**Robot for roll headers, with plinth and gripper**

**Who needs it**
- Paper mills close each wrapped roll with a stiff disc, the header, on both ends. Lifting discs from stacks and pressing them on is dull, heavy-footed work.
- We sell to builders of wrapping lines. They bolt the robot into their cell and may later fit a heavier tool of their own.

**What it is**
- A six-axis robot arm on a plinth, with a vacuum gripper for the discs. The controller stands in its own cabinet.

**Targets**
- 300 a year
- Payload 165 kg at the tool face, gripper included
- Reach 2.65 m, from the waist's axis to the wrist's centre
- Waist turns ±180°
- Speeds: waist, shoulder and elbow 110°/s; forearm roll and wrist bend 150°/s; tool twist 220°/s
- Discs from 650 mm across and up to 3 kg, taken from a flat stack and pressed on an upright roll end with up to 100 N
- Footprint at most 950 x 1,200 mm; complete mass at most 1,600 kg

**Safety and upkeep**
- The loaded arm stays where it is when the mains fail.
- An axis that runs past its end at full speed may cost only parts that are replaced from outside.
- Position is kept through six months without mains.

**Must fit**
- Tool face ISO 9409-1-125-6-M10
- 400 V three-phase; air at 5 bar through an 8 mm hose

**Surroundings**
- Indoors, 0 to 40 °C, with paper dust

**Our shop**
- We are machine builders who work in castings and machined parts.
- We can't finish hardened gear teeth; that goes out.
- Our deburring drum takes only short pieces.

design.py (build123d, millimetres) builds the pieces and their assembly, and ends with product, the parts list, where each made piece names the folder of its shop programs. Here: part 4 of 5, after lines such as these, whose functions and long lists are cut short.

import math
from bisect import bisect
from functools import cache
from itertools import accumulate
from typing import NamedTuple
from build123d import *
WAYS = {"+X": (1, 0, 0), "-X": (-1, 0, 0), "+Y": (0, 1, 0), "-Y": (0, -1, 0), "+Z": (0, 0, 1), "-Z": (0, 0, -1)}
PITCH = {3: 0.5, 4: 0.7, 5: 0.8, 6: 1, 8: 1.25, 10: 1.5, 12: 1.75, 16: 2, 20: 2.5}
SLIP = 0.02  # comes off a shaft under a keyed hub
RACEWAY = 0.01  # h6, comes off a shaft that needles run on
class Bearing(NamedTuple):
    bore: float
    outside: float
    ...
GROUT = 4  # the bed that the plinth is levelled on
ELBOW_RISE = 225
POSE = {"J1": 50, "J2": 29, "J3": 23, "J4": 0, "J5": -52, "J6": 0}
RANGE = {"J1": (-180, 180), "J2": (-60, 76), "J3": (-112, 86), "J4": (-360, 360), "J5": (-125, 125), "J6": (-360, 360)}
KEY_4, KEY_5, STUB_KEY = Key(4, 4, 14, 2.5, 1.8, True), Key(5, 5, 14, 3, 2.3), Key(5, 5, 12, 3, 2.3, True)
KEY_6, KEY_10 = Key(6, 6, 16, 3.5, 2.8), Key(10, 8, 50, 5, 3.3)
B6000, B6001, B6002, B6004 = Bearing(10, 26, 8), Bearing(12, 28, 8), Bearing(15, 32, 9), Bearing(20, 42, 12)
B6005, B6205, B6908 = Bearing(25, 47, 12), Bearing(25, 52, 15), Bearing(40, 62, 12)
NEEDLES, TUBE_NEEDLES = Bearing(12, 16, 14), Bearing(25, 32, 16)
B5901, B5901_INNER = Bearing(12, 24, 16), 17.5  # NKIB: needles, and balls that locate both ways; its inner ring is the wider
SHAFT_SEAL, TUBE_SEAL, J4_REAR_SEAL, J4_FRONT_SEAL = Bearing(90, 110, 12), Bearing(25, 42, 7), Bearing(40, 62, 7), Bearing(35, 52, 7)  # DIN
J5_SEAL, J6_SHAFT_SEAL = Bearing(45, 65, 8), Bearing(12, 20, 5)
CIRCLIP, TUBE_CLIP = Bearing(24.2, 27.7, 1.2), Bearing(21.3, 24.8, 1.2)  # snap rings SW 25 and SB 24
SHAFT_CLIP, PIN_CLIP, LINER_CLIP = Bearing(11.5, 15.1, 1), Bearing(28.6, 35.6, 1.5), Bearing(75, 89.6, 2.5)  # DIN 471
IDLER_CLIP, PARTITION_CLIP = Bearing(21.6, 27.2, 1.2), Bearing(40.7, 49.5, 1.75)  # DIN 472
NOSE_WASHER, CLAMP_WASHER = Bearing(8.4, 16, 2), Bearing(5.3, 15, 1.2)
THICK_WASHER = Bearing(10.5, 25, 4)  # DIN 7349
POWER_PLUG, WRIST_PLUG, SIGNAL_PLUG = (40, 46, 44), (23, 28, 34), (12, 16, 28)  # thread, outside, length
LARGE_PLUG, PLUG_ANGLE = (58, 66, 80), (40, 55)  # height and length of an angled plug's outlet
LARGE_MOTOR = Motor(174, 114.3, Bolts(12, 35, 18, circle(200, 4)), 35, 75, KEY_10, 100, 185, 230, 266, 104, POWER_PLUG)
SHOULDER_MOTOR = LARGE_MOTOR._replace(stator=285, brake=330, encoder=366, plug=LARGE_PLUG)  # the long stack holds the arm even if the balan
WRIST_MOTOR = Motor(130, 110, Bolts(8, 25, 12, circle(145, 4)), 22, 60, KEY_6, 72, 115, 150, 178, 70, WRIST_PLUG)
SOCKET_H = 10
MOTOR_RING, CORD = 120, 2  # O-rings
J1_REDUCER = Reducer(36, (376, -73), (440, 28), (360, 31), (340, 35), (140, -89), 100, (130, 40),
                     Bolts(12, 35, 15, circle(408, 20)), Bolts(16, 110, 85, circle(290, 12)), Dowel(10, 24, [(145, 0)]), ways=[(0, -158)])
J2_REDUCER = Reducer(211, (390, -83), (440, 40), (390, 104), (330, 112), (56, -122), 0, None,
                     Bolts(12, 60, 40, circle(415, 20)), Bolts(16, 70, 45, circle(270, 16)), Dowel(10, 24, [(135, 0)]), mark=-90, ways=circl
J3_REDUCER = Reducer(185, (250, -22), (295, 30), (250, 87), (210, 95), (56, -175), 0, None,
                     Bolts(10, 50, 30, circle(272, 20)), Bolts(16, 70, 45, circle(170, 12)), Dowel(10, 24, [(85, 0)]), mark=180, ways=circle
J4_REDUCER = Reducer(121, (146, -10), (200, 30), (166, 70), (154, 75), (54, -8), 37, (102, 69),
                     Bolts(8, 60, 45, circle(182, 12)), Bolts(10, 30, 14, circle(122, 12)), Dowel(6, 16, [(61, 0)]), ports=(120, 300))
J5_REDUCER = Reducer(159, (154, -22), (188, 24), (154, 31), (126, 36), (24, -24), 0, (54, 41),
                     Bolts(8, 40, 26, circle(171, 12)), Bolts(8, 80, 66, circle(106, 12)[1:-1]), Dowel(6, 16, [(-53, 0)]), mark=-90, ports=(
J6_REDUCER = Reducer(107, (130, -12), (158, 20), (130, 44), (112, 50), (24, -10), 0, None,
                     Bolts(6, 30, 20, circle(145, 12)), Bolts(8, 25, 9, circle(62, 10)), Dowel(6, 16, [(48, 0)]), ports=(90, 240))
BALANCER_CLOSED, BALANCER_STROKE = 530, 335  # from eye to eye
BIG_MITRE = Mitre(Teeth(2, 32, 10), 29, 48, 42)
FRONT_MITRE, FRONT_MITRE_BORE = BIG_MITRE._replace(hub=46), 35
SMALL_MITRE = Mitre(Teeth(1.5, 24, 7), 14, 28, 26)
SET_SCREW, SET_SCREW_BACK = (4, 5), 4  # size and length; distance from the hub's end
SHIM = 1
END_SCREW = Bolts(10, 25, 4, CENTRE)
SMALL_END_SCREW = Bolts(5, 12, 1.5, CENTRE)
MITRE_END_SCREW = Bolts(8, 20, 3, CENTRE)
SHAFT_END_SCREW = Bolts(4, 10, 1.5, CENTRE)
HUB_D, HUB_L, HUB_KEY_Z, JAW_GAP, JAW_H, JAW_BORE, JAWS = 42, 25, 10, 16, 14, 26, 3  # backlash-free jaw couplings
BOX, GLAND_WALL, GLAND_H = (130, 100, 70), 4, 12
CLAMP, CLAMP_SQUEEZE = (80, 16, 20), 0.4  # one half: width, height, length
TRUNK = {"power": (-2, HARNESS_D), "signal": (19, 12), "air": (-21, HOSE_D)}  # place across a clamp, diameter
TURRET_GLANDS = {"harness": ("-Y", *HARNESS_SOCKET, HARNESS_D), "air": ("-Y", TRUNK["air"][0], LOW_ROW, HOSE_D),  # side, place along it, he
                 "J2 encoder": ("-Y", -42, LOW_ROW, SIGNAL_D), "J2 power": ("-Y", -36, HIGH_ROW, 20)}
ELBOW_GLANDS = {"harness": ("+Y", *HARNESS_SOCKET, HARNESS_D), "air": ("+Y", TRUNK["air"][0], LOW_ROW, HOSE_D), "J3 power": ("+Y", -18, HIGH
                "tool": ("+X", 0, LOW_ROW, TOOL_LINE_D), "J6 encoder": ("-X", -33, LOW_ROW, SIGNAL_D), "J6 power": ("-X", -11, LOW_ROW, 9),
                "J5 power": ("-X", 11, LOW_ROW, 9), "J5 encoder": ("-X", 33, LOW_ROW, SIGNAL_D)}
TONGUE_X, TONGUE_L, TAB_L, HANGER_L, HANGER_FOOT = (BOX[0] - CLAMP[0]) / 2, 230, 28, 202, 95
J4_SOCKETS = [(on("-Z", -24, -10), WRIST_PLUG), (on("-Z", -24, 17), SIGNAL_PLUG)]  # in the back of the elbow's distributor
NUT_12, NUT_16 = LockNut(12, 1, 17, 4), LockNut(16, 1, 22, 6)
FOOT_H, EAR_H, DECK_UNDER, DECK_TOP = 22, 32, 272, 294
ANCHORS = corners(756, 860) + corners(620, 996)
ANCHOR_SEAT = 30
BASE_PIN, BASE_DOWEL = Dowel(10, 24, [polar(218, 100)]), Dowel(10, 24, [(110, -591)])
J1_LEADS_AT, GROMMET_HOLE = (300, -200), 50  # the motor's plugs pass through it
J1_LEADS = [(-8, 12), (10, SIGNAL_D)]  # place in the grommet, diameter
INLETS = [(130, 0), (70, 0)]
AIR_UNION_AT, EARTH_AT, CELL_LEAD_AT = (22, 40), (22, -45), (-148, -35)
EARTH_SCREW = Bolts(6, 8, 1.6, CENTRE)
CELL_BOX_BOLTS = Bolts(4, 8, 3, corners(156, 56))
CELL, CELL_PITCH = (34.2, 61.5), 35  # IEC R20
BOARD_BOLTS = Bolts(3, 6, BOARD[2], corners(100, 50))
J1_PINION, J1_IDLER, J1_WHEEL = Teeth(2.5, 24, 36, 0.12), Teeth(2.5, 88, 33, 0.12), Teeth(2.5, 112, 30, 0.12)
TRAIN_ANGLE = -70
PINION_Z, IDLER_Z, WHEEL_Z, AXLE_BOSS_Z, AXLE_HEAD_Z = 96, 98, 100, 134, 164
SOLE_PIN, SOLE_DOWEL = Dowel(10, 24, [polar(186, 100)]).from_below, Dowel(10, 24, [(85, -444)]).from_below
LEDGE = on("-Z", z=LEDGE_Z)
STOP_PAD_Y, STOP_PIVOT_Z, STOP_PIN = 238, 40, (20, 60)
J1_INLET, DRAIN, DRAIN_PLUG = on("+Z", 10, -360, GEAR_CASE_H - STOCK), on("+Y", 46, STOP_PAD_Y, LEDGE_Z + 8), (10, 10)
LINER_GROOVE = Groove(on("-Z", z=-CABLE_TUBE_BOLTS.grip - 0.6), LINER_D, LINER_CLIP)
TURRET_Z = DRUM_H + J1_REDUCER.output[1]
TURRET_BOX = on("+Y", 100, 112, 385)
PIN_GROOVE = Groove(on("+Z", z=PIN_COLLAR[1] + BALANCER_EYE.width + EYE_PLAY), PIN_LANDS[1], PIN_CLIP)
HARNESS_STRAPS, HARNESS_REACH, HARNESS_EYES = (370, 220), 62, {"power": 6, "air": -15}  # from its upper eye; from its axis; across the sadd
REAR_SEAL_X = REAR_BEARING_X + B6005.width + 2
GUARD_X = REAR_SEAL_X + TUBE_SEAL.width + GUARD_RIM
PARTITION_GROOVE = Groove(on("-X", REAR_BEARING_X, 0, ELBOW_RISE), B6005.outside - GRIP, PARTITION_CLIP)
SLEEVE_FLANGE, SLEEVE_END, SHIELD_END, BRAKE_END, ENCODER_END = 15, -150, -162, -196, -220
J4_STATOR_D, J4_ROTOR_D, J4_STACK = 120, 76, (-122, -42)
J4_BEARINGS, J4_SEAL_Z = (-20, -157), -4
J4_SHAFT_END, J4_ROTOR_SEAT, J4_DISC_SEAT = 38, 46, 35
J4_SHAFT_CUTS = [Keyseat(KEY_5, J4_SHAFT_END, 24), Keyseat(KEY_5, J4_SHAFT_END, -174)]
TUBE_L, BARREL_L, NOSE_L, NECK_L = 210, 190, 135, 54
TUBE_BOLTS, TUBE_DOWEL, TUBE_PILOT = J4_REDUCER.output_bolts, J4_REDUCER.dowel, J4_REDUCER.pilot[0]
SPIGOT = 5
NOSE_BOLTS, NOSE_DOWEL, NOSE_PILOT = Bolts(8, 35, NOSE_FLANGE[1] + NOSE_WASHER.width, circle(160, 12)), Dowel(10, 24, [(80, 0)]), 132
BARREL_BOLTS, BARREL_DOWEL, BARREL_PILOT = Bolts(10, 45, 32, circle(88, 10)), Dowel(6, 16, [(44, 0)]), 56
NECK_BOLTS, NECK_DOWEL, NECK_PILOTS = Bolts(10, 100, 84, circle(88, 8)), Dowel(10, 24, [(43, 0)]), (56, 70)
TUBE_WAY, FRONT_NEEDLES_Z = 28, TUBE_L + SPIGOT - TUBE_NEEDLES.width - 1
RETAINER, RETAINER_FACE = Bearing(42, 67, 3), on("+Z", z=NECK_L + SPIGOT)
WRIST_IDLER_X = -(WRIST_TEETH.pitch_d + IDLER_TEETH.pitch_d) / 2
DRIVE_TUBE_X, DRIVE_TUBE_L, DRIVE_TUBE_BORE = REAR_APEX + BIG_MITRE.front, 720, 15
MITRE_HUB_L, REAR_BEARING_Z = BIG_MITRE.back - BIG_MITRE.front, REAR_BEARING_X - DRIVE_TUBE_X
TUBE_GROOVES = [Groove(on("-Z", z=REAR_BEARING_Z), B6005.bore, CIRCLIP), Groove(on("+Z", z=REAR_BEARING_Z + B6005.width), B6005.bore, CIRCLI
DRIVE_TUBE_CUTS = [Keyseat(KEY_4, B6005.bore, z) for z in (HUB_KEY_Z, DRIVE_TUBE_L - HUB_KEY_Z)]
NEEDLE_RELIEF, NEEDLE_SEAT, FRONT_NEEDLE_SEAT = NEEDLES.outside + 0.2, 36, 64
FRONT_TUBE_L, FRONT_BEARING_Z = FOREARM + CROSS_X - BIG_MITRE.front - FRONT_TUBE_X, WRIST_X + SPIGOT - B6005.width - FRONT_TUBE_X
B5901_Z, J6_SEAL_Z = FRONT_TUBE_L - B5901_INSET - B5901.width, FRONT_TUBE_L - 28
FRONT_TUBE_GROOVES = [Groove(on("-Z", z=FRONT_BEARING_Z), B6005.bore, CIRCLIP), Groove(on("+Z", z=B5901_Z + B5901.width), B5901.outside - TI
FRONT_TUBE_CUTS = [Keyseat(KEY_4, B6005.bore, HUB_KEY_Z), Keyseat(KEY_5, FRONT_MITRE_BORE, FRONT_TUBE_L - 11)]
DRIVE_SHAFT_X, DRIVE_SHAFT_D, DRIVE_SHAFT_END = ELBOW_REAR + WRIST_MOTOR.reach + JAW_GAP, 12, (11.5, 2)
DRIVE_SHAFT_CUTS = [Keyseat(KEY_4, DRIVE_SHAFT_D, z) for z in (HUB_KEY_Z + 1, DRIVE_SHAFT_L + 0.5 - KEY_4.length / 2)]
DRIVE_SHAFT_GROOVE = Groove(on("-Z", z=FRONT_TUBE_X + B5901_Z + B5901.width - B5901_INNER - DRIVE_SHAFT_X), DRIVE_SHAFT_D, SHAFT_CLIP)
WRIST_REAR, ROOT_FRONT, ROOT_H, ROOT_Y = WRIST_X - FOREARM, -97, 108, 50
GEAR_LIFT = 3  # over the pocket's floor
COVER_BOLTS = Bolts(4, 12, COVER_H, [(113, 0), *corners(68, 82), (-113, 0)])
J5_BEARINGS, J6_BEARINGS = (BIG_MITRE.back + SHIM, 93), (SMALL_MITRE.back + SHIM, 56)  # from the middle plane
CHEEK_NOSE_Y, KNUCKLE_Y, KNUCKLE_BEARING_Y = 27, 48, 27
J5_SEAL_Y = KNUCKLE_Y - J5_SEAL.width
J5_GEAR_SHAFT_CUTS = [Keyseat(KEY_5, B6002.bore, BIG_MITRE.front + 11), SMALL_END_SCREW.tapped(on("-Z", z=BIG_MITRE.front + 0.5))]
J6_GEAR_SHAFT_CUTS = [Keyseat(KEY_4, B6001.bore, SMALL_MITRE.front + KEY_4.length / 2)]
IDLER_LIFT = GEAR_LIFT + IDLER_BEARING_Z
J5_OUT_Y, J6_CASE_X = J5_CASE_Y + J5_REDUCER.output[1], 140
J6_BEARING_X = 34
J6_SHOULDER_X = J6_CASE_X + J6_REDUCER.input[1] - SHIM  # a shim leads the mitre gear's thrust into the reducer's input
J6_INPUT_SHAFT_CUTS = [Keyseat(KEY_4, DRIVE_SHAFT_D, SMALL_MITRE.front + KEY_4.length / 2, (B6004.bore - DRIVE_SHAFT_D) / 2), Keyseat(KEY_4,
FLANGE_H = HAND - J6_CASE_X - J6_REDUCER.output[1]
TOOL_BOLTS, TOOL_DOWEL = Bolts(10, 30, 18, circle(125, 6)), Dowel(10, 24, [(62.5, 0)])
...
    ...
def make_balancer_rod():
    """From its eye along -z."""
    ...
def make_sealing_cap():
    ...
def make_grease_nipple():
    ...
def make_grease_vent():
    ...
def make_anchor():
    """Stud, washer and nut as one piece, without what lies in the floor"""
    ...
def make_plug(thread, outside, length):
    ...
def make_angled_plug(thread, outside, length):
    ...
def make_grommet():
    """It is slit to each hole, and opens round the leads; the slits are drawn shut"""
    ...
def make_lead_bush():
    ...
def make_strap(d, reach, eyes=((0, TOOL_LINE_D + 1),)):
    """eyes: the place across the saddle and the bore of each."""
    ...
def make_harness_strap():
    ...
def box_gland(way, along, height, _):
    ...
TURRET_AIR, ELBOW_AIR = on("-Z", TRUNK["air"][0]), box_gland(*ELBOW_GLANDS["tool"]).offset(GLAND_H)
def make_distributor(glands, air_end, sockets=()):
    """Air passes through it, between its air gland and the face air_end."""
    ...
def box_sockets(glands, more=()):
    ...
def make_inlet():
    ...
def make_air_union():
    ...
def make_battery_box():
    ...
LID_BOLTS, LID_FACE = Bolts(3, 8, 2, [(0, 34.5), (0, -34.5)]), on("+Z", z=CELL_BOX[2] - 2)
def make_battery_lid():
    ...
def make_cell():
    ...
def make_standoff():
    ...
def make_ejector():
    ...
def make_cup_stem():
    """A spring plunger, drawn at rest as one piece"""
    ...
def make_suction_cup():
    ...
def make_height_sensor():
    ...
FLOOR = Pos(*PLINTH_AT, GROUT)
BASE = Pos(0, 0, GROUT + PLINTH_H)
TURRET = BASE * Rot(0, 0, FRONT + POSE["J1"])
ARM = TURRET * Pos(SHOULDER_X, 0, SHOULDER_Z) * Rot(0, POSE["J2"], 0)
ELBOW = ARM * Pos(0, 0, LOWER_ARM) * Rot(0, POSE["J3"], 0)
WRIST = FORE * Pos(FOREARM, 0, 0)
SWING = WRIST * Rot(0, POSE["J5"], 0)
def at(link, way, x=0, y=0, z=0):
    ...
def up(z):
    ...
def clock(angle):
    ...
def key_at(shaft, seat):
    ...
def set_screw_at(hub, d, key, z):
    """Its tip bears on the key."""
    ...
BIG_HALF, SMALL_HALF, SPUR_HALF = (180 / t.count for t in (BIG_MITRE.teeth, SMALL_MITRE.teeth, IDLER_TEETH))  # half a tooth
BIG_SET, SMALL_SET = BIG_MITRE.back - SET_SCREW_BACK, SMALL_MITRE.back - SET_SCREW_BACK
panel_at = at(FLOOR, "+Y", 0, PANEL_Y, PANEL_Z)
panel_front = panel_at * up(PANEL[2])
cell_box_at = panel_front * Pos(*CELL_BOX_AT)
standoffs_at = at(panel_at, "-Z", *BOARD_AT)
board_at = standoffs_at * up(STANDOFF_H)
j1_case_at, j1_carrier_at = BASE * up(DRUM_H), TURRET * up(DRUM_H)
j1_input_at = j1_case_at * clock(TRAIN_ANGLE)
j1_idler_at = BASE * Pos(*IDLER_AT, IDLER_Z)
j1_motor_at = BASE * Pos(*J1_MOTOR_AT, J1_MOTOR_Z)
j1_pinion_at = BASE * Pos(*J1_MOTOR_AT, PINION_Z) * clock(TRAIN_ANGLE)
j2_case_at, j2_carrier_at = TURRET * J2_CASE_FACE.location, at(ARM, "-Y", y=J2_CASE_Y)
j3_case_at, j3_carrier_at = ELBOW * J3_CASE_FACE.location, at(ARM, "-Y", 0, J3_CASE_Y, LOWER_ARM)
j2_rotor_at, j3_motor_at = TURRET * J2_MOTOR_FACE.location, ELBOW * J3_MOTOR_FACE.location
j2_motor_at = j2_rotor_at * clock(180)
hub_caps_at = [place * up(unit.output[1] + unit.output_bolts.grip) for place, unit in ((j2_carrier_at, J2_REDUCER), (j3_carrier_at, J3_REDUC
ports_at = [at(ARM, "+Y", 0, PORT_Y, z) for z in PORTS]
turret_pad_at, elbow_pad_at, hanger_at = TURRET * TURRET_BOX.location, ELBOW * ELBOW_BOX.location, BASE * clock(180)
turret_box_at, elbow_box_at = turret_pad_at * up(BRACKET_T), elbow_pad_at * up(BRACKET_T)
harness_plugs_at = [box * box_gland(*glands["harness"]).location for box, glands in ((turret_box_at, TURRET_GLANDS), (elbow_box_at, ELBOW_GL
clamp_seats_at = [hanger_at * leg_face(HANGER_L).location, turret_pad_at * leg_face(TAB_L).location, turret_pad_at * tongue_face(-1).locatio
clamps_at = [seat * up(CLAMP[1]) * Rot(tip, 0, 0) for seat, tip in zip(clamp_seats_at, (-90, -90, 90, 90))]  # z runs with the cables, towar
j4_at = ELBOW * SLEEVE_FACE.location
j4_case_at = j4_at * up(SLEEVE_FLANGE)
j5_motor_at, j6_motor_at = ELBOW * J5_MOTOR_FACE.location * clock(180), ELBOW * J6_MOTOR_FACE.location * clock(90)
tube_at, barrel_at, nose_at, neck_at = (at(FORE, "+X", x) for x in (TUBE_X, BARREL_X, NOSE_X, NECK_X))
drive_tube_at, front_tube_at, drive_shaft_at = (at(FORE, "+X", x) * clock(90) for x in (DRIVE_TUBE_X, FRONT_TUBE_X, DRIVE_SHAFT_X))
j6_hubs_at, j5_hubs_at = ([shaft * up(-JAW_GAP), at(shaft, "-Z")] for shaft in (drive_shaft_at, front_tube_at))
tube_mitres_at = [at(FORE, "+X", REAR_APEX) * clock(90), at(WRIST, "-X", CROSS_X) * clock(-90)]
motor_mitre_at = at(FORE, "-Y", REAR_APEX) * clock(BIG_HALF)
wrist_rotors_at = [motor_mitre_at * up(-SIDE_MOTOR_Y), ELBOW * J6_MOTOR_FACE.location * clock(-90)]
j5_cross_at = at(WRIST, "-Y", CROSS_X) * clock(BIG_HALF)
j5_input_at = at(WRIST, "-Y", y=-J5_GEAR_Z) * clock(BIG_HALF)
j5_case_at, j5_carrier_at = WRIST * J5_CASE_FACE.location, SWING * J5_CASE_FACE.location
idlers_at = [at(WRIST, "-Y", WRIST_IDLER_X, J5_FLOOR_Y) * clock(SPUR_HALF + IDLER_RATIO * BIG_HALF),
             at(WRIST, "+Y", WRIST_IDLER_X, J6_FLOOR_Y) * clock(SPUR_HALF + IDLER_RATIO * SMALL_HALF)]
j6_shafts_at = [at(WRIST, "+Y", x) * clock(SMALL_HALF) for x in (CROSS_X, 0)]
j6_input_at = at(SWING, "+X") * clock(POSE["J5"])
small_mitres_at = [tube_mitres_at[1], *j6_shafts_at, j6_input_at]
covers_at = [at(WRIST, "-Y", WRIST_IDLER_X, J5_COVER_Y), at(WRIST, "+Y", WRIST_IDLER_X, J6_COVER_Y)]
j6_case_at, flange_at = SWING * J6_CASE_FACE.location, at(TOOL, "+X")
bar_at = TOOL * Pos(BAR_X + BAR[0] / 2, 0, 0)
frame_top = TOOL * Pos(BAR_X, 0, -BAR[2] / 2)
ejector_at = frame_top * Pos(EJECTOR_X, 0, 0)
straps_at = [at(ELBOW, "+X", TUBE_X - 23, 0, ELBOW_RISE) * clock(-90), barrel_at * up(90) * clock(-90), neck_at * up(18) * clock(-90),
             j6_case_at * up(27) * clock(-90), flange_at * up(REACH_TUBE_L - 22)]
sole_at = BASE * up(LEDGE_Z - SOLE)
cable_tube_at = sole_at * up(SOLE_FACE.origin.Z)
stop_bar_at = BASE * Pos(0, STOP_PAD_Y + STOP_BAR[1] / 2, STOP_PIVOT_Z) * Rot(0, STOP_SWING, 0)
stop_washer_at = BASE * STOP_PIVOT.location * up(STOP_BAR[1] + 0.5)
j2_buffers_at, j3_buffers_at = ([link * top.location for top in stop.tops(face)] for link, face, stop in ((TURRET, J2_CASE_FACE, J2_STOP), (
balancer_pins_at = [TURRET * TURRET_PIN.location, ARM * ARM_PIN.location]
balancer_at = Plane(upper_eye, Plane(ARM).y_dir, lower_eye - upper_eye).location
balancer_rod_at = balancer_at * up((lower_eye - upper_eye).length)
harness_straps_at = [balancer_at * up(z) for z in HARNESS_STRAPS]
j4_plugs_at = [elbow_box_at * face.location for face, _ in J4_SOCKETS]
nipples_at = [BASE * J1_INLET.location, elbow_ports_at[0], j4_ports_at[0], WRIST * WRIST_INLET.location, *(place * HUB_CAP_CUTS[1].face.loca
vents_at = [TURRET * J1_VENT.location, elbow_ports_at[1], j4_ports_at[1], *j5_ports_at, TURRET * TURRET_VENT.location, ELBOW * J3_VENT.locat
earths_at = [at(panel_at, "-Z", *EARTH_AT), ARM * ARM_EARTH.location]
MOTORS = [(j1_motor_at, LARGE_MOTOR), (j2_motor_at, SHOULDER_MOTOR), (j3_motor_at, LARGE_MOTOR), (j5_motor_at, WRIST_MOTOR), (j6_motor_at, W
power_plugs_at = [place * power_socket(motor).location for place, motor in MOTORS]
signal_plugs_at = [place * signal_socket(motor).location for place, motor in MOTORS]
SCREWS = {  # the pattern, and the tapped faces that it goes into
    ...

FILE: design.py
    "Wrist cover screw": (COVER_BOLTS, covers_at),
    "J6 case screw": (J6_REDUCER.case_bolts, [j6_case_at]),
    "Flange screw": (J6_REDUCER.output_bolts, [flange_at * up(-FLANGE_H)]),
    "Tool screw": (TOOL_BOLTS, [flange_at]),
    "Bar screw": (BAR_BOLTS, [flange_at * up(REACH_TUBE_L)]),
    "Frame screw": (FRAME_BOLTS, [at(bar_at, "-Z", z=-BAR[2] / 2)]),
    "Rail screw": (RAIL_BOLTS, [at(frame_top, "-Z", RAIL_X, y) for y in (RAIL_Y, -RAIL_Y)]),
    "Ejector screw": (EJECTOR_BOLTS, [ejector_at]),
}


def screws(name):
    bolts, faces = SCREWS[name]
    return [place * make_cap_screw(bolts.size, bolts.length) for face in faces for place in bolts.places(face)]


def washers(name, washer):
    bolts, faces = SCREWS[name]
    return [place * up(-washer.width) * make_ring(*washer) for face in faces for place in bolts.places(face)]


def each(piece, *places):
    return [place * piece for place in places]


if __name__ == "__main__":
    bearings_6205_at = [j1_idler_at, j1_idler_at * up(B6205.width)]
    bearings_6908_at = [*(j4_at * up(z) for z in J4_BEARINGS), at(WRIST, "+Y", y=KNUCKLE_BEARING_Y)]
    bearings_6005_at = [drive_tube_at * up(REAR_BEARING_Z), front_tube_at * up(FRONT_BEARING_Z)]
    bearing_5901_at = at(front_tube_at, "-Z", z=B5901_Z + B5901.width)
    bearings_6002_at = [j5_cross_at * up(z) for z in J5_BEARINGS]
    bearings_6001_at = [shaft * up(z) for shaft in j6_shafts_at for z in J6_BEARINGS]
    bearings_6000_at = [place * up(IDLER_LIFT) for place in idlers_at]
    needles_at = front_tube_at * up(FRONT_TUBE_L - FRONT_NEEDLE_SEAT)
    motor_bearing = lambda motor: make_ring(motor.shaft + 8.1, motor.shaft + 24.3, 13.8)

    assembly = Compound(children=[
        FLOOR * make_plinth(),  # Plinth-1
        *each(make_anchor(), *(FLOOR * Pos(*p, ANCHOR_SEAT) for p in ANCHORS)),  # Floor anchor
        panel_at * make_connector_panel(),  # Connector panel-1
        panel_front * Pos(*INLETS[0]) * make_inlet(),  # Power inlet-1
        panel_front * Pos(*INLETS[1]) * make_inlet(),  # Signal inlet-1
        panel_front * Pos(*AIR_UNION_AT) * make_air_union(),  # Air union-1
        *each(make_ring(6.4, 12, EARTH_SCREW.grip), *earths_at),  # Earth washer
        panel_at * Pos(*CELL_LEAD_AT) * make_lead_bush(),  # Lead bush-1
        cell_box_at * make_battery_box(),  # Battery box-1
        cell_box_at * LID_FACE.location * make_battery_lid(),  # Battery lid-1
        *each(make_cell(), *(at(cell_box_at, way, (k - 1.5) * CELL_PITCH, -WAYS[way][1] * CELL[1] / 2, CELL_BOX_BOLTS.grip + CELL[0] / 2) for k, way in enumerate(("+Y", "-Y") * 2))),  # Cell
        *each(make_standoff(), *(standoffs_at * Pos(*p) for p in BOARD_BOLTS.at)),  # Standoff
        board_at * make_encoder_backup_board(),  # Encoder backup board-1

        BASE * make_base(),  # Base-1
        sole_at * make_sole_plate(),  # Sole plate-1
        cable_tube_at * make_cable_tube(),  # Cable tube-1
        cable_tube_at * make_cable_liner(),  # Cable liner-1
        cable_tube_at * LINER_GROOVE.face.location * make_circlip(LINER_CLIP),  # Liner circlip-1
        hanger_at * make_trunk_hanger(),  # Trunk hanger-1
        *each(make_harness_clamp(), *(at(place, way) * up(-CLAMP[2] / 2) for place, ways in zip(clamps_at, [("+Z", "-Z")] * 2 + [("-Z", "+Z")] * 2) for way in ways)),  # Harness clamp
        *washers("Clamp screw", CLAMP_WASHER),  # Clamp washer
        *each(make_round_pin(*BASE_PIN[:2]), *BASE_PIN.places(BASE), *SOLE_PIN.places(BASE * LEDGE.location)),  # Locating pin
        BASE * DRAIN.location * up(-3) * make_set_screw(*DRAIN_PLUG),  # Drain plug-1
        stop_bar_at * make_j1_stop_bar(),  # J1 stop bar-1
        stop_washer_at * up(-STOP_PIN[1]) * make_round_pin(*STOP_PIN, [STOP_PIN_TAP]),  # Stop bar pin-1
        j1_case_at * make_reducer_case(J1_REDUCER),  # J1 reducer case-1
        j1_carrier_at * make_reducer_carrier(J1_REDUCER),  # J1 reducer carrier-1
        j1_input_at * make_reducer_input(J1_REDUCER),  # J1 reducer input-1
        j1_case_at * up(RING_Z) * make_o_ring(case_ring(J1_REDUCER)),  # J1 O-ring-1
        BASE * up(WHEEL_Z) * clock(TRAIN_ANGLE) * make_j1_centre_gear(),  # J1 centre gear-1
        j1_idler_at * clock(TRAIN_ANGLE + 180 / J1_IDLER.count) * make_j1_idler_gear(),  # J1 idler gear-1
        j1_idler_at * make_idler_axle(),  # Idler axle-1
        j1_idler_at * up(2 * B6205.width) * make_axle_spacer(),  # Axle spacer-1
        *each(make_inner_ring(B6205), *bearings_6205_at),  # Bearing 6205 inner ring
        *each(make_outer_ring(B6205), *bearings_6205_at),  # Bearing 6205 outer ring
        j1_pinion_at * make_j1_pinion(),  # J1 pinion-1
        *each(make_ring(10.5, 32, END_SCREW.grip), at(j1_idler_at, "-Z"), stop_washer_at),  # Axle washer
        at(j1_pinion_at, "-Z") * make_ring(10.5, 45, END_SCREW.grip),  # Pinion washer-1
        *each(make_motor_stator(LARGE_MOTOR), j1_motor_at, j3_motor_at),  # Large motor stator
        *each(make_motor_rotor(LARGE_MOTOR), j1_motor_at * clock(TRAIN_ANGLE), j3_motor_at),  # Large motor rotor
        *each(motor_bearing(LARGE_MOTOR), j1_motor_at * up(2.1), j3_motor_at * up(2.1)),  # Large motor bearing
        *each(make_motor_brake(LARGE_MOTOR), j1_motor_at, j3_motor_at),  # Large motor brake
        *each(make_motor_encoder(LARGE_MOTOR), j1_motor_at, j3_motor_at),  # Large motor encoder
        *each(make_o_ring(MOTOR_RING), *(place * up(0.4 * CORD) for place, _ in MOTORS)),  # Motor O-ring
        *each(make_plug(*POWER_PLUG), power_plugs_at[0], power_plugs_at[2]),  # Power plug
        power_plugs_at[1] * make_plug(*LARGE_PLUG),  # Shoulder power plug-1
        *each(make_plug(*LARGE_PLUG), *harness_plugs_at),  # Harness plug
        *each(make_plug(*WRIST_PLUG), *power_plugs_at[3:]),  # Wrist power plug
        j4_plugs_at[0] * make_angled_plug(*WRIST_PLUG),  # J4 power plug-1
        *each(make_plug(*SIGNAL_PLUG), *signal_plugs_at, j4_plugs_at[1]),  # Encoder plug

        TURRET * make_turret(),  # Turret-1
        TURRET * up(TURRET_Z + 6) * make_shaft_seal(SHAFT_SEAL),  # Shaft seal-1

        j2_case_at * make_reducer_case(J2_REDUCER),  # J2 reducer case-1
        j2_carrier_at * make_reducer_carrier(J2_REDUCER),  # J2 reducer carrier-1
        j2_case_at * make_reducer_input(J2_REDUCER, LARGE_MOTOR.shaft, KEY_10, 62),  # J2 reducer input-1
        j2_case_at * up(RING_Z) * make_o_ring(case_ring(J2_REDUCER)),  # J2 O-ring-1
        j2_motor_at * make_motor_stator(SHOULDER_MOTOR),  # Shoulder motor stator-1
        j2_rotor_at * make_motor_rotor(SHOULDER_MOTOR),  # Shoulder motor rotor-1
        j2_motor_at * up(2.1) * motor_bearing(SHOULDER_MOTOR),  # Shoulder motor bearing-1
        j2_motor_at * make_motor_brake(SHOULDER_MOTOR),  # Shoulder motor brake-1
        j2_motor_at * make_motor_encoder(SHOULDER_MOTOR),  # Shoulder motor encoder-1
        *each(make_j2_stop_buffer(), *j2_buffers_at),  # J2 stop buffer
        *each(make_j3_stop_buffer(), *j3_buffers_at),  # J3 stop buffer
        turret_pad_at * make_turret_bracket(),  # Turret bracket-1
        elbow_pad_at * make_elbow_bracket(),  # Elbow bracket-1
        turret_box_at * make_distributor(TURRET_GLANDS, TURRET_AIR),  # Turret distributor-1
        elbow_box_at * make_distributor(ELBOW_GLANDS, ELBOW_AIR, J4_SOCKETS),  # Elbow distributor-1

        ARM * make_lower_arm(),  # Lower arm-1
        *each(make_hub_cap(), *hub_caps_at),  # Hub cap
        *each(make_port_cover(), *ports_at),  # Port cover
        Pos(*J1_LEADS_AT, GROUT + DECK_TOP) * make_grommet(),  # Grommet-1
        balancer_at * make_balancer_cylinder(),  # Balancer cylinder-1
        balancer_rod_at * make_balancer_rod(),  # Balancer rod-1
        *each(make_balancer_pin(), *balancer_pins_at),  # Balancer pin
        *each(make_circlip(PIN_CLIP), *(pin * PIN_GROOVE.face.location for pin in balancer_pins_at)),  # Balancer circlip
        *each(make_harness_strap(), *harness_straps_at),  # Harness strap

        ELBOW * make_elbow_housing(),  # Elbow housing-1
        j3_case_at * make_reducer_case(J3_REDUCER),  # J3 reducer case-1
        j3_carrier_at * make_reducer_carrier(J3_REDUCER),  # J3 reducer carrier-1
        j3_case_at * make_reducer_input(J3_REDUCER, LARGE_MOTOR.shaft, KEY_10, 62),  # J3 reducer input-1
        j3_case_at * up(RING_Z) * make_o_ring(case_ring(J3_REDUCER)),  # J3 O-ring-1
        j4_at * make_j4_motor_sleeve(),  # J4 motor sleeve-1
        j4_at * up(SHIELD_END) * make_j4_end_shield(),  # J4 end shield-1
        j4_at * make_j4_rotor_shaft(),  # J4 rotor shaft-1
        j4_at * make_j4_stator(),  # J4 motor stator-1
        j4_at * up(J4_STACK[0]) * make_ring(J4_ROTOR_SEAT, J4_ROTOR_D, J4_STACK[1] - J4_STACK[0]),  # J4 motor rotor-1
        j4_at * up(BRAKE_END) * make_j4_brake(),  # J4 brake-1
        j4_at * up(BRAKE_END) * make_j4_brake_disc(),  # J4 brake disc-1
        j4_at * up(ENCODER_END) * make_j4_encoder(),  # J4 encoder-1
        j4_at * up(ENCODER_END) * make_j4_encoder_disc(),  # J4 encoder disc-1
        *each(make_inner_ring(B6908), *bearings_6908_at),  # Bearing 6908 inner ring
        *each(make_outer_ring(B6908), *bearings_6908_at),  # Bearing 6908 outer ring
        j4_case_at * make_reducer_case(J4_REDUCER),  # J4 reducer case-1
        j4_case_at * make_reducer_carrier(J4_REDUCER),  # J4 reducer carrier-1
        j4_case_at * make_reducer_input(J4_REDUCER, J4_SHAFT_END, KEY_5, 31),  # J4 reducer input-1
        j4_case_at * up(RING_Z) * make_o_ring(case_ring(J4_REDUCER)),  # J4 O-ring-1
        at(j4_at, "-Z", z=J4_SEAL_Z + J4_REAR_SEAL.width) * make_shaft_seal(J4_REAR_SEAL),  # J4 rear seal-1
        tube_at * up(-SPIGOT) * make_shaft_seal(J4_FRONT_SEAL),  # J4 front seal-1
        *each(make_motor_stator(WRIST_MOTOR), j5_motor_at, j6_motor_at),  # Wrist motor stator
        *each(make_motor_rotor(WRIST_MOTOR), *wrist_rotors_at),  # Wrist motor rotor
        *each(make_key(KEY_6), *(key_at(place, motor_keyseat(WRIST_MOTOR)) for place in wrist_rotors_at)),  # Motor key
        *each(motor_bearing(WRIST_MOTOR), j5_motor_at * up(2.1), j6_motor_at * up(2.1)),  # Wrist motor bearing
        *each(make_motor_brake(WRIST_MOTOR), j5_motor_at, j6_motor_at),  # Wrist motor brake
        *each(make_motor_encoder(WRIST_MOTOR), j5_motor_at, j6_motor_at),  # Wrist motor encoder
        motor_mitre_at * make_mitre_gear(BIG_MITRE, WRIST_MOTOR.shaft, KEY_6),  # Motor mitre gear-1
        motor_mitre_at * up(BIG_MITRE.back) * make_ring(WRIST_MOTOR.shaft + 0.1, 30, SHIM),  # Motor shim-1
        motor_mitre_at * up(BIG_MITRE.back + SHIM) * make_motor_spacer(),  # Motor spacer-1
        SCREWS["Mitre thread lock screw"][1][0] * make_ring(8.4, 30, MITRE_END_SCREW.grip),  # Mitre washer-1
        j6_hubs_at[0] * make_coupling_hub(WRIST_MOTOR.shaft, KEY_6),  # Motor coupling hub-1
        j6_hubs_at[1] * make_coupling_hub(DRIVE_SHAFT_D - RACEWAY + SLIP, KEY_4),  # Shaft coupling hub-1
        *each(make_coupling_hub(B6005.bore + SLIP, KEY_4), *j5_hubs_at),  # Tube coupling hub
        *each(make_coupling_spider(), j6_hubs_at[0], j5_hubs_at[0]),  # Coupling spider
        at(ELBOW, "+X", GUARD_X, 0, ELBOW_RISE) * make_shaft_guard(),  # Shaft guard-1

        tube_at * make_forearm_tube(),  # Forearm tube-1
        barrel_at * make_forearm_barrel(),  # Forearm barrel-1
        nose_at * make_forearm_nose(),  # Forearm nose-1
        neck_at * make_wrist_neck(),  # Wrist neck-1
        drive_tube_at * make_j5_drive_tube(),  # J5 drive tube-1
        front_tube_at * make_j5_front_tube(),  # J5 front tube-1
        drive_shaft_at * make_j6_drive_shaft(),  # J6 drive shaft-1
        *washers("Barrel screw", THICK_WASHER) + washers("Neck screw", THICK_WASHER),  # Thick washer
        *washers("Nose screw", NOSE_WASHER),  # Nose washer
        *each(make_needle_bearing(NEEDLES), *(drive_tube_at * up(z) for z in (NEEDLE_SEAT - NEEDLES.width, DRIVE_TUBE_L - FRONT_NEEDLE_SEAT))),  # Steady needle bearing
        bearing_5901_at * make_inner_ring(B5901._replace(width=B5901_INNER)),  # Bearing 5901 inner ring-1
        bearing_5901_at * make_outer_ring(B5901),  # Bearing 5901 outer ring-1
        front_tube_at * FRONT_TUBE_GROOVES[1].face.location * make_circlip(TUBE_CLIP),  # Tube circlip-1
        drive_shaft_at * DRIVE_SHAFT_GROOVE.face.location * make_circlip(SHAFT_CLIP),  # Shaft circlip-1
        small_mitres_at[0] * up(SMALL_MITRE.back + SHIM) * make_shaft_spacer(),  # Shaft spacer-1
        *washers("Shaft thread lock screw", Bearing(4.3, 16, SHAFT_END_SCREW.grip)),  # Shaft washer
        at(front_tube_at, "-Z", z=J6_SEAL_Z + J6_SHAFT_SEAL.width) * make_shaft_seal(J6_SHAFT_SEAL),  # J6 shaft seal-1
        *each(make_inner_ring(B6005), *bearings_6005_at),  # Bearing 6005 inner ring
        *each(make_outer_ring(B6005), *bearings_6005_at),  # Bearing 6005 outer ring
        ELBOW * PARTITION_GROOVE.face.location * make_circlip(PARTITION_CLIP),  # Partition circlip-1
        neck_at * RETAINER_FACE.location * make_bearing_retainer(),  # Bearing retainer-1
        *each(make_circlip(CIRCLIP), *(drive_tube_at * groove.face.location for groove in TUBE_GROOVES), front_tube_at * FRONT_TUBE_GROOVES[0].face.location),  # Circlip
        drive_tube_at * up(MITRE_HUB_L + SHIM) * make_tube_spacer(),  # Tube spacer-1
        tube_mitres_at[0] * up(BIG_MITRE.back) * make_ring(B6005.bore + 0.1, 35, SHIM),  # Tube shim-1
        tube_mitres_at[1] * up(BIG_MITRE.back) * make_ring(FRONT_MITRE_BORE + 0.1, 45, SHIM),  # Front shim-1
        tube_at * up(FRONT_NEEDLES_Z) * make_needle_bearing(TUBE_NEEDLES),  # Tube needle bearing-1
        *each(make_shaft_seal(TUBE_SEAL), at(ELBOW, "+X", REAR_SEAL_X, 0, ELBOW_RISE), at(neck_at, "-Z", z=TUBE_SEAL.width - SPIGOT)),  # Tube seal
        needles_at * make_ring(NEEDLES.outside - 1, NEEDLES.outside, NEEDLES.width),  # Needle bearing cup-1
        needles_at * make_ring(NEEDLES.bore + NEEDLE_PLAY, NEEDLES.outside - 1.06, NEEDLES.width),  # Needle bearing cage-1
        tube_mitres_at[0] * make_mitre_gear(BIG_MITRE, B6005.bore + SLIP, KEY_4),  # Tube mitre gear-1
        tube_mitres_at[1] * make_mitre_gear(FRONT_MITRE, FRONT_MITRE_BORE, KEY_5),  # Front mitre gear-1
        *each(make_mitre_gear(SMALL_MITRE, DRIVE_SHAFT_D - RACEWAY + SLIP, KEY_4), *small_mitres_at),  # Small mitre gear

        WRIST * make_wrist_body(),  # Wrist body-1
        WRIST * make_wrist_cheek(),  # Wrist cheek-1
        *each(make_wrist_cover(), *covers_at),  # Wrist cover
        *each(make_sealing_cap(), *(place * Pos(-WRIST_IDLER_X, 0) for place in covers_at)),  # Sealing cap
        j5_cross_at * make_mitre_gear(BIG_MITRE, B6002.bore, KEY_5),  # Cross mitre gear-1
        j5_cross_at * make_j5_gear_shaft(),  # J5 gear shaft-1
        j5_cross_at * up(BIG_MITRE.back) * make_ring(B6002.bore + 0.1, 20, SHIM),  # J5 shim-1
        bearings_6002_at[0] * up(B6002.width) * make_j5_spacer(),  # J5 spacer-1
        *each(make_inner_ring(B6002), *bearings_6002_at),  # Bearing 6002 inner ring
        *each(make_outer_ring(B6002), *bearings_6002_at),  # Bearing 6002 outer ring
        j5_input_at * make_j5_input_gear(),  # J5 input gear-1
        *each(make_ring(5.3, 20, SMALL_END_SCREW.grip), *SCREWS["Small thread lock screw"][1]),  # End washer
        *each(make_wrist_idler_gear(), *(place * up(GEAR_LIFT) for place in idlers_at)),  # Wrist idler gear
        *each(make_circlip(IDLER_CLIP), *(place * up(B6000.width) for place in bearings_6000_at)),  # Idler circlip
        *each(make_shoulder_screw(), *idlers_at),  # Shoulder screw
        *each(make_ring(B6000.bore + 0.1, 14, IDLER_LIFT), *idlers_at),  # Idler washer
        *each(make_inner_ring(B6000), *bearings_6000_at),  # Bearing 6000 inner ring
        *each(make_ball_cage(B6000), *bearings_6000_at),  # Bearing 6000 cage
        *each(make_outer_ring(B6000, CAGE), *bearings_6000_at),  # Bearing 6000 outer ring
        *each(make_j6_gear_shaft(), *j6_shafts_at),  # J6 gear shaft
        *each(make_ring(B6001.bore + 0.1, 17, SHIM), *(shaft * up(SMALL_MITRE.back) for shaft in j6_shafts_at), j6_input_at * up(J6_SHOULDER_X),
              small_mitres_at[0] * up(SMALL_MITRE.back)),  # J6 shim
        *each(make_j6_spacer(), *(place * up(B6001.width) for place in bearings_6001_at[::2])),  # J6 spacer
        *each(make_inner_ring(B6001), *bearings_6001_at),  # Bearing 6001 inner ring
        *each(make_ball_cage(B6001), *bearings_6001_at),  # Bearing 6001 cage
        *each(make_outer_ring(B6001, CAGE), *bearings_6001_at),  # Bearing 6001 outer ring
        j5_case_at * make_reducer_case(J5_REDUCER),  # J5 reducer case-1
        j5_carrier_at * make_reducer_carrier(J5_REDUCER),  # J5 reducer carrier-1
        j5_case_at * clock(-BIG_HALF) * make_reducer_input(J5_REDUCER),  # J5 reducer input-1
        j5_case_at * up(RING_Z) * make_o_ring(case_ring(J5_REDUCER)),  # J5 O-ring-1

        SWING * make_swing_housing(),  # Swing housing-1
        at(WRIST, "+Y", y=J5_SEAL_Y) * make_shaft_seal(J5_SEAL),  # J5 seal-1
        at(WRIST, "-Y", y=ROOT_Y) * make_seal_sleeve(),  # Seal sleeve-1
        j6_input_at * make_j6_input_shaft(),  # J6 input shaft-1
        j6_input_at * up(J6_BEARING_X) * make_inner_ring(B6004),  # Bearing 6004 inner ring-1
        j6_input_at * up(J6_BEARING_X) * make_outer_ring(B6004),  # Bearing 6004 outer ring-1
        j6_case_at * make_reducer_case(J6_REDUCER),  # J6 reducer case-1
        j6_case_at * make_reducer_carrier(J6_REDUCER),  # J6 reducer carrier-1
        j6_input_at * up(J6_CASE_X) * make_reducer_input(J6_REDUCER, DRIVE_SHAFT_D, KEY_4, 22),  # J6 reducer input-1
        j6_case_at * up(RING_Z) * make_o_ring(case_ring(J6_REDUCER)),  # J6 O-ring-1
        flange_at * make_tool_flange(),  # Tool flange-1

        flange_at * make_gripper_tube(),  # Gripper tube-1
        flange_at * up(REACH_TUBE_L) * make_gripper_adapter(),  # Gripper adapter-1
        bar_at * make_gripper_bar(),  # Gripper bar-1
        frame_top * up(-FRAME_H) * make_gripper_frame(),  # Gripper frame-1
        *each(make_gripper_rail(), *(frame_top * Pos(RAIL_X, y, RAIL[2] / 2) for y in (RAIL_Y, -RAIL_Y))),  # Gripper rail
        ejector_at * make_ejector(),  # Vacuum ejector-1
        frame_top * Pos(SENSOR_X, 0) * make_height_sensor(),  # Stack height sensor-1
        *each(make_cup_stem(), *(frame_top * Pos(*p) for p in CUPS)),  # Cup stem
        *each(make_suction_cup(), *(frame_top * Pos(*p, STEM[0]) for p in CUPS)),  # Suction cup
        *each(make_lock_nut(NUT_16), *(at(frame_top, "-Z", *p, -FRAME_H) for p in CUPS), at(panel_at, "-Z", *AIR_UNION_AT)),  # Lock nut
        at(frame_top, "-Z", SENSOR_X, 0, -FRAME_H) * make_lock_nut(NUT_12),  # Sensor nut-1
        straps_at[0] * make_strap(*STRAPS["Elbow strap"]),  # Elbow strap-1
        straps_at[1] * make_strap(*STRAPS["Barrel strap"]),  # Barrel strap-1
        straps_at[2] * make_strap(*STRAPS["Neck strap"]),  # Neck strap-1
        straps_at[3] * make_strap(*STRAPS["Hand strap"]),  # Hand strap-1
        straps_at[4] * make_strap(*STRAPS["Gripper strap"]),  # Gripper strap-1

        *each(make_key(KEY_5), *(key_at(j4_at, s) for s in J4_SHAFT_CUTS), key_at(front_tube_at, FRONT_TUBE_CUTS[1]), key_at(j5_cross_at, J5_GEAR_SHAFT_CUTS[0])),  # Key
        *each(make_key(KEY_4), *(key_at(drive_shaft_at, s) for s in DRIVE_SHAFT_CUTS), *(key_at(shaft, J6_GEAR_SHAFT_CUTS[0]) for shaft in j6_shafts_at),
              *(key_at(j6_input_at, s) for s in J6_INPUT_SHAFT_CUTS), *(key_at(drive_tube_at, s) for s in DRIVE_TUBE_CUTS), key_at(front_tube_at, FRONT_TUBE_CUTS[0])),  # Small key
        *each(make_set_screw(*SET_SCREW), *(set_screw_at(hub, DRIVE_SHAFT_D, KEY_4, SMALL_SET) for hub in small_mitres_at[1:]),
              set_screw_at(tube_mitres_at[0], B6005.bore, KEY_4, BIG_SET), set_screw_at(tube_mitres_at[1], FRONT_MITRE_BORE, KEY_5, BIG_SET),
              set_screw_at(motor_mitre_at, WRIST_MOTOR.shaft, KEY_6, BIG_SET), set_screw_at(j6_hubs_at[0], WRIST_MOTOR.shaft, KEY_6, -HUB_KEY_Z),
              set_screw_at(j6_hubs_at[1], DRIVE_SHAFT_D, KEY_4, -HUB_KEY_Z), *(set_screw_at(hub, B6005.bore, KEY_4, -HUB_KEY_Z) for hub in j5_hubs_at)),  # Set screw
        *each(make_diamond_pin(10, 24), *(p for place, unit in ((j1_carrier_at, J1_REDUCER), (j2_carrier_at, J2_REDUCER), (j3_carrier_at, J3_REDUCER)) for p in unit.dowel.places(place * up(unit.output[1]))),
              *TOOL_DOWEL.places(flange_at), *NECK_DOWEL.places(neck_at), *NECK_DOWEL.places(neck_at * up(NECK_L)), *BASE_DOWEL.places(BASE), *SOLE_DOWEL.places(BASE * LEDGE.location),
              *NOSE_DOWEL.places(at(nose_at, "-Z"))),  # Dowel
        *each(make_diamond_pin(6, 16), *TUBE_DOWEL.places(tube_at), *BARREL_DOWEL.places(barrel_at),
              *J5_REDUCER.dowel.places(j5_carrier_at * up(J5_REDUCER.output[1])), *J6_REDUCER.dowel.places(flange_at * up(-FLANGE_H))),  # Small dowel

        *each(make_grease_nipple(), *nipples_at),  # Grease nipple
        *each(make_grease_vent(), *vents_at),  # Grease vent
        *screws("Base screw"),  # Base screw
        *screws("Sole plate screw"),  # Sole plate screw
        *screws("Cable tube screw"),  # Cable tube screw
        *screws("Stop bar screw"),  # Stop bar screw
        *screws("Panel screw"),  # Panel screw
        *screws("Inlet screw"),  # Inlet screw
        *screws("Earth screw"),  # Earth screw
        *screws("Battery box screw"),  # Battery box screw
        *screws("Battery lid screw"),  # Battery lid screw
        *screws("Board screw"),  # Board screw
        *screws("J1 case screw"),  # J1 case screw
        *screws("J1 carrier screw"),  # J1 carrier screw
        *screws("Centre gear screw"),  # Centre gear screw
        *screws("Thread lock screw"),  # Thread lock screw
        *screws("Large motor screw"),  # Large motor screw
        *screws("J2 case screw"),  # J2 case screw
        *screws("J2 carrier screw"),  # J2 carrier screw
        *screws("J3 case screw"),  # J3 case screw
        *screws("J3 carrier screw"),  # J3 carrier screw
        *screws("Buffer screw"),  # Buffer screw
        *screws("Hanger screw"),  # Hanger screw
        *screws("Clamp screw"),  # Clamp screw
        *screws("Hub cap screw"),  # Hub cap screw
        *screws("Port cover screw"),  # Port cover screw
        *screws("Distributor screw"),  # Distributor screw
        *screws("End shield screw"),  # End shield screw
        *screws("Brake screw"),  # Brake screw
        *screws("Encoder screw"),  # Encoder screw
        *screws("J4 case screw"),  # J4 case screw
        *screws("Forearm tube screw"),  # Forearm tube screw
        *screws("Barrel screw"),  # Barrel screw
        *screws("Retainer screw"),  # Retainer screw
        *screws("Mitre thread lock screw"),  # Mitre thread lock screw
        *screws("Shaft thread lock screw"),  # Shaft thread lock screw
        *screws("Nose screw"),  # Nose screw
        *screws("Neck screw"),  # Neck screw
        *screws("Wrist motor screw"),  # Wrist motor screw
        *screws("J5 case screw"),  # J5 case screw
        *screws("J5 carrier screw"),  # J5 carrier screw
        *screws("Small thread lock screw"),  # Small thread lock screw
        *screws("Cheek screw"),  # Cheek screw
        *screws("Wrist cover screw"),  # Wrist cover screw
        *screws("J6 case screw"),  # J6 case screw
        *screws("Flange screw"),  # Flange screw
        *screws("Tool screw"),  # Tool screw
        *screws("Bar screw"),  # Bar screw
        *screws("Frame screw"),  # Frame screw
        *screws("Rail screw"),  # Rail screw
        *screws("Ejector screw"),  # Ejector screw
    ])

    # ------------------------------------------------------------ the product

    def named(text):
        """Copies from a list such as "Base, Hub cap-2, Cell-1..4"; a bare name is the first copy, or all screws of that name."""
        copies = []
        for item in text.split(", "):
            name, _, numbers = item.rpartition("-")
            if not numbers[0].isdigit():
                name, numbers = item, f"1..{len(SCREWS[item][0].at) * len(SCREWS[item][1]) if item in SCREWS else 1}"
            first, _, last = numbers.partition("..")
            copies += [item] if item[0] == "@" else [f"{name}-{k}" for k in range(int(first), int(last or first) + 1)]
        return copies

    def point(place, x=0, y=0, z=0):
        return [round(v, 4) for v in (place * Pos(x, y, z)).position]

    def heading(place, way):
        return [round(v, 8) for v in ((place * Pos(WAYS.get(way, way))).position - place.position).normalized()]

    def made(name, material, finish):
        return {name: {"folder": name.lower().replace(" ", "_"), "material": material, "finish": finish}}

    def bought(name, what, finish="steel", material="steel", grams=None, tapped=(), threads=()):
        """tapped: its lists of holes; threads: (male, d, pitch, face, from, to)."""
        threads = [*threads, *((False, h.d, PITCH[h.d], Plane(h.face.location * Pos(*p)), 0, -h.depth) for h in tapped if h.kind == "tap" for p in h.at)]
        listed = [{"male": male, "d": d, "pitch": pitch, "from": point(face.location, z=a), "to": point(face.location, z=b)} for male, d, pitch, face, a, b in threads]
        return {name: {"bought": what, "finish": finish, "material": material} | ({"grams": grams} if grams else {}) | ({"threads": listed} if listed else {})}

    def motor(name, what, size, stator, rotor, brake):
        return (bought(f"{name} stator", what, BLACK, grams=stator, threads=[(True, size.plug[0], 1, power_socket(size), SOCKET_H, 0)])
                | bought(f"{name} rotor", what, grams=rotor, tapped=motor_shaft_tap(size)) | bought(f"{name} bearing", what, grams=150)
                | bought(f"{name} brake", what, BLACK, grams=brake)
                | bought(f"{name} encoder", what, "aluminium", "aluminium", 400, threads=[(True, SIGNAL_PLUG[0], 1, signal_socket(size), SOCKET_H, 0)]))

    def reducer(axis, unit, rated, finish, case, carrier, gear, more=""):
        what = f"{'hollow ' if unit.bore else ''}two-stage cycloidal reducer {unit.flange[0]} mm with angular-contact main bearings, ratio {unit.ratio}, {rated} N m{more}"
        return (bought(f"{axis} reducer case", what, finish, grams=case, tapped=case_holes(unit)) | bought(f"{axis} reducer carrier", what, DARK, grams=carrier, tapped=carrier_holes(unit))
                | bought(f"{axis} reducer input", what, grams=gear, tapped=input_holes(unit)) | bought(f"{axis} O-ring", f"ORING {case_ring(unit):g}x{CORD}", RUBBER, "rubber NBR"))

    def bearing(number, what, parts=("inner ring", "outer ring")):
        return {k: v for part in parts for k, v in bought(f"Bearing {number} {part}", what).items()}

    def rings(number, k, cage=False):
        return ", ".join(f"Bearing {number} {part}-{k}" for part in ("inner ring", "outer ring", "cage")[:2 + cage])

    def motor_parts(name, k=1, parts=("stator", "brake", "encoder", "bearing", "rotor")):
        return ", ".join(f"{name} {part}-{k}" for part in parts)

    def reducer_parts(axis):
        return f"{axis} reducer case, {axis} reducer carrier, {axis} reducer input"

    def hinge(name, carrier, moves, place, way="+Z"):
        span = {"range": [limit - POSE[name] for limit in RANGE[name]]} if name in RANGE else {}
        return {"name": name, "type": "hinge", "on": carrier, "moves": moves, "at": point(place), "axis": heading(place, way)} | span

    def spindle(name, carrier, place, way="+Z"):
        return hinge(name, carrier, name, place, way)

    def geared(follows, drive, ratio, between, **more):
        return {"follows": follows, "drive": drive, "ratio": ratio, "between": named(between)} | more

    def drive(joint, by, rated, peak, speed, also=None):
        return {"joint": joint, "by": named(by), "rated": rated, "peak": peak, "speed": speed, "brake": True} | ({"with": also} if also else {})

    def joined(how, *pairs):
        return [[copy, *named(host), how] for copies, host in pairs for copy in named(copies)]

    def put(copies, place=None, way="+Z", travel=150):
        return {"put": named(copies)} | ({"from": heading(place, way), "travel": travel} if place else {})

    def from_the_side(name, piece=None):
        """The screws of a flange, or their washers, that come in from the side, and then go along their axes."""
        bolts, (face,) = SCREWS[name]
        return [{"put": [f"{piece or name}-{n}"], "path": [[(bolts.length + 5) * v for v in heading(face, "+Z")], [400 * v for v in heading(face, (*p, 0))]]} for n, p in enumerate(bolts.at, 1)]

    def key_in(name, shaft, way, lift=8):
        """A key that comes along its shaft, and then goes down into its seat."""
        return {"put": named(name), "path": [[lift * v for v in heading(shaft, "+X")], [120 * v for v in heading(shaft, way)]]}

    def circlip(name, what):
        return {name: {"bought": f"circlip, {what}", "finish": DARK, "material": "spring steel", "flexible": True}}

    def socket_threads(glands, more=()):
        return [(True, plug[0], 1, face, SOCKET_H, 0) for face, plug in box_sockets(glands, more)]

    def plug(name, what, size, grams):
        return bought(name, what, "black plastic", "zinc", grams, threads=[(False, size[0], 1, Plane.XY, 2, SOCKET_H)])

    def seal(name, size, compound="FKM"):
        return bought(name, "radial lip seal DIN 3760 {} x {} x {}".format(*size), RUBBER, f"rubber {compound}")

    def stretched(copies):
        return {"put": named(copies), "in_place": "opened"}

    def group(name, inner, place, way="+Z", travel=300):
        return [{"group": name, "steps": inner}, put("@" + name, place, way, travel)]

    def clamp_steps(k, travel=150):
        pair = f"{2 * k + 1}..{2 * k + 2}"
        return [put(name, clamp_seats_at[k], travel=travel) for name in (*named(f"Harness clamp-{pair}"), f"Clamp washer-{pair}", f"Clamp screw-{pair}")]

    def sealed_reducer(axis, place, *more):
        return group(f"{axis} reducer", [put(reducer_parts(axis)), stretched(f"{axis} O-ring"), *more], place)

    def drawing(face, d):
        """A flange is datum A, and its register is datum B."""
        register = point(face.location, d / 2, 0, -3)
        return {"general": "ISO 2768-mK", "datums": [point(face.location, d / 2 + 3), register], "features": [{"at": register, "size": "H8", "ra": 1.6}]}

    def via(body, place, xyz=(0, 0, 0), way="+Z"):
        return [body, point(place, *xyz), heading(place, way)]

    def gland(body, name, way="+Z"):
        box, glands = (turret_box_at, TURRET_GLANDS) if body == "turret" else (elbow_box_at, ELBOW_GLANDS)
        return via(body, box * box_gland(*glands[name]).location, (0, 0, LARGE_PLUG[2] if name == "harness" else GLAND_H), way)

    def lead(body, name, *through, **look):
        return cable((TURRET_GLANDS | ELBOW_GLANDS)[name][3], gland(body, name), *through, **look)

    def fine(nut, start=None):
        """The thread of a lock nut, or of the fitting that takes it."""
        return (True, nut.d, nut.pitch, Plane.XY, 0, start) if start else (False, nut.d, nut.pitch, Plane.XY, 0, nut.height)

    def power_plug(body, k):
        return via(body, power_plugs_at[k], (0, 0, MOTORS[k][1].plug[2]), "-Z")

    def signal_plug(body, k):
        return via(body, signal_plugs_at[k], (0, 0, SIGNAL_PLUG[2]), "-Z")

    def inlet(k, v):
        return via("frame", panel_front, (INLETS[k][0], v, -18), "-Z")

    def cable(d, *through, finish="black rubber"):
        return {"d": d, "finish": finish, "through": list(through)}

    def clamped(body, k, name):
        return [via(body, clamps_at[k], (TRUNK[name][0], 0, side * CLAMP[2] / 2)) for side in (-1, 1)]

    def trunk(name, *slack, **look):
        """From the panel in a loop that lets it be drawn out, up through the clamp under J1 and the liner, and through the turret's clamp into its distributor."""
        x, d = TRUNK[name]
        return cable(d, *slack, via("frame", BASE, (-x, -74, -HANGER_L - 72), "+Y"), *clamped("frame", 0, name), via("frame", hanger_at * clock(38), (x, 0, 44)),
                     via("turret", TURRET * clock(-64), (x, 0, 312)), via("turret", TURRET * Pos(62, 25) * clock(-64), (x, 0, TURRET_BOX.origin.Z), "+Y"),
                     *clamped("turret", 1, name), via("turret", turret_box_at, (x, 0, 0)), **look)

    def j1_lead(k):
        return [via("frame", BASE, (J1_LEADS_AT[0], J1_LEADS_AT[1] + J1_LEADS[k][0], z)) for z in (-40, 20)]

    def along_arm(name):
        """From the turret's clamp along the balancer to the elbow's; the two loops are as long as the far ends of J2 and J3 need."""
        x = HARNESS_EYES[name]
        return [*clamped("turret", 2, name), via("turret", TURRET, (165 + x, 210, 770 - x), (0.7, 0.4, 0.5)), via("turret", TURRET, (420 + x, 75, 880), (0, -0.8, 0.5)),
                *(via("balancer", strap, (HARNESS_REACH, x, z), "-Z") for strap in harness_straps_at for z in (STRAP_W, 0)),
                via("lower arm", ARM, (10 + x, 85, 690), "+Y"), via("lower arm", ARM, (15 + x, 200, 685), "+Y"), via("lower arm", ARM, (45 + x, 305, 790), (0.3, 0, 1)),
                *clamped("elbow", 3, name)]

    def past_plug(body, box, glands, way):
        return via(body, box * box_gland(*glands["air"]).location, (0, 0, LARGE_PLUG[2]), way)

    def air_way(box, start, end):
        return {"of": "air", "bar": 5, "in": point(box * start.location, z=-2), "out": point(box * end.location, z=-2), "bore": 5}

    def eye(body, k):
        return [via(body, straps_at[k], (list(STRAPS.values())[k][1], 0, z)) for z in (0, STRAP_W)]

    def coil(body, place, radius, start, end, first, last):
        """Loose turns about the place's z, between two angles that are counted from the arm's left side."""
        count = round((last - first) / 45)
        rise = (end - start) / math.radians(last - first)
        return [via(body, place * clock(first - 90 + (last - first) * k / count), (radius, 0, start + (end - start) * k / count), (0, radius, rise)) for k in range(count + 1)]

    YELLOW, BLACK, DARK, RUBBER, BRIGHT = "#e8ae0c paint", "#151517 paint", "blackened steel", "black rubber", "aluminium"
    YELLOW_PLASTIC = YELLOW.replace("paint", "plastic")
    IRON, DUCTILE, CAST_ALU, ALU, MILD = "cast iron", "ductile iron", "aluminium A356", "aluminium 6061-T6", "mild steel S235"
    C45, CRMO, CASE, ACETAL = "steel C45", "alloy steel 42CrMo4", "case-hardening steel 16MnCr5", "acetal (POM)"
    FIXED = ("stator", "brake", "encoder", "bearing")
    CAGED = ("inner ring", "outer ring", "cage")
    GAS_SPRING = f"nitrogen traction gas spring 12500 N, rising to 25000 N over its {BALANCER_STROKE} mm stroke, with filling valve and two maintenance-free GE 30 eyes"

    product = {
        "name": "Six-axis industrial robot arm with vacuum gripper for paper roll headers",
        "yearly": 300,
        "pieces": {
            **made("Plinth", IRON, BLACK), **made("Base", IRON, YELLOW), **made("Turret", DUCTILE, YELLOW), **made("Lower arm", DUCTILE, YELLOW),
            **made("Elbow housing", CAST_ALU, YELLOW), **made("Forearm barrel", CAST_ALU, YELLOW), **made("Forearm nose", CAST_ALU, YELLOW),
            **made("Wrist body", DUCTILE, YELLOW), **made("Wrist cheek", CAST_ALU, YELLOW), **made("Swing housing", DUCTILE, YELLOW),
            **made("Sole plate", MILD, YELLOW), **made("J1 stop bar", "structural steel S355", YELLOW), **made("Bearing retainer", MILD, "steel"),
            **made("Connector panel", MILD, "zinc steel"), **made("Port cover", MILD, YELLOW), **made("Wrist cover", ALU, YELLOW),
            **made("Encoder backup board", "FR4", "green plastic"), **made("Cable tube", C45, DARK), **made("Hub cap", C45, "zinc steel"),
            **made("J1 pinion", CASE, "steel"), **made("J1 idler gear", CASE, "steel"), **made("J1 centre gear", CASE, "steel"),
            **made("Idler axle", C45, "steel"), **made("Axle spacer", C45, "steel"),
            **made("J4 motor sleeve", ALU, YELLOW), **made("J4 end shield", ALU, BRIGHT), **made("J4 rotor shaft", C45, "steel"),
            **made("Forearm tube", CRMO, "chrome"), **made("Wrist neck", C45, DARK),
            **made("J5 drive tube", "hardened shaft steel", "steel"), **made("J5 front tube", C45, "steel"), **made("J6 drive shaft", CRMO, "steel"),
            **made("Tube spacer", C45, "steel"), **made("Motor spacer", C45, "steel"), **made("Shaft spacer", C45, "steel"), **made("Seal sleeve", C45, "steel"),
            **made("Shaft guard", ALU, BRIGHT), **made("Cable liner", ACETAL, "white plastic"), **made("Harness clamp", ACETAL, "black plastic"),
            **made("Trunk hanger", MILD, "zinc steel"), **made("Turret bracket", MILD, YELLOW), **made("Elbow bracket", MILD, YELLOW),
            **made("J2 stop buffer", MILD, YELLOW), **made("J3 stop buffer", MILD, YELLOW), **made("Balancer pin", C45, DARK),
            **made("J5 gear shaft", CASE, "steel"), **made("J6 gear shaft", CASE, "steel"), **made("Wrist idler gear", CASE, "steel"), **made("J5 input gear", CASE, "steel"),
            **made("J5 spacer", C45, "steel"), **made("J6 spacer", C45, "steel"), **made("J6 input shaft", CRMO, "steel"), **made("Tool flange", C45, DARK),
            **made("Gripper tube", ALU, YELLOW), **made("Gripper adapter", ALU, BRIGHT), **made("Gripper bar", ALU, BRIGHT),
            **made("Gripper frame", ALU, BRIGHT), **made("Gripper rail", ALU, BRIGHT),

            **motor("Large motor", "AC servo motor 400 V 4.5 kW 30 N m 4000 rpm, with 35 N m brake and absolute encoder", LARGE_MOTOR, 15000, 8500, 5000),
            **motor("Shoulder motor", "AC servo motor 400 V 5.5 kW 55 N m 4000 rpm, with 70 N m brake and absolute encoder", SHOULDER_MOTOR, 22500, 13500, 6000),
            **motor("Wrist motor", "AC servo motor 400 V 2.5 kW 8 N m 4000 rpm, with 12 N m brake and absolute encoder", WRIST_MOTOR, 4600, 2300, 2200),
            **reducer("J1", J1_REDUCER, 3140, DARK, 30000, 44000, 6000), **reducer("J2", J2_REDUCER, 9000, YELLOW, 58000, 96000, 3000),
            **reducer("J3", J3_REDUCER, 3720, YELLOW, 16000, 25000, 3500), **reducer("J4", J4_REDUCER, 940, YELLOW, 5500, 7200, 700, ", tilting moment 3300 N m (6600 in a stop)"),
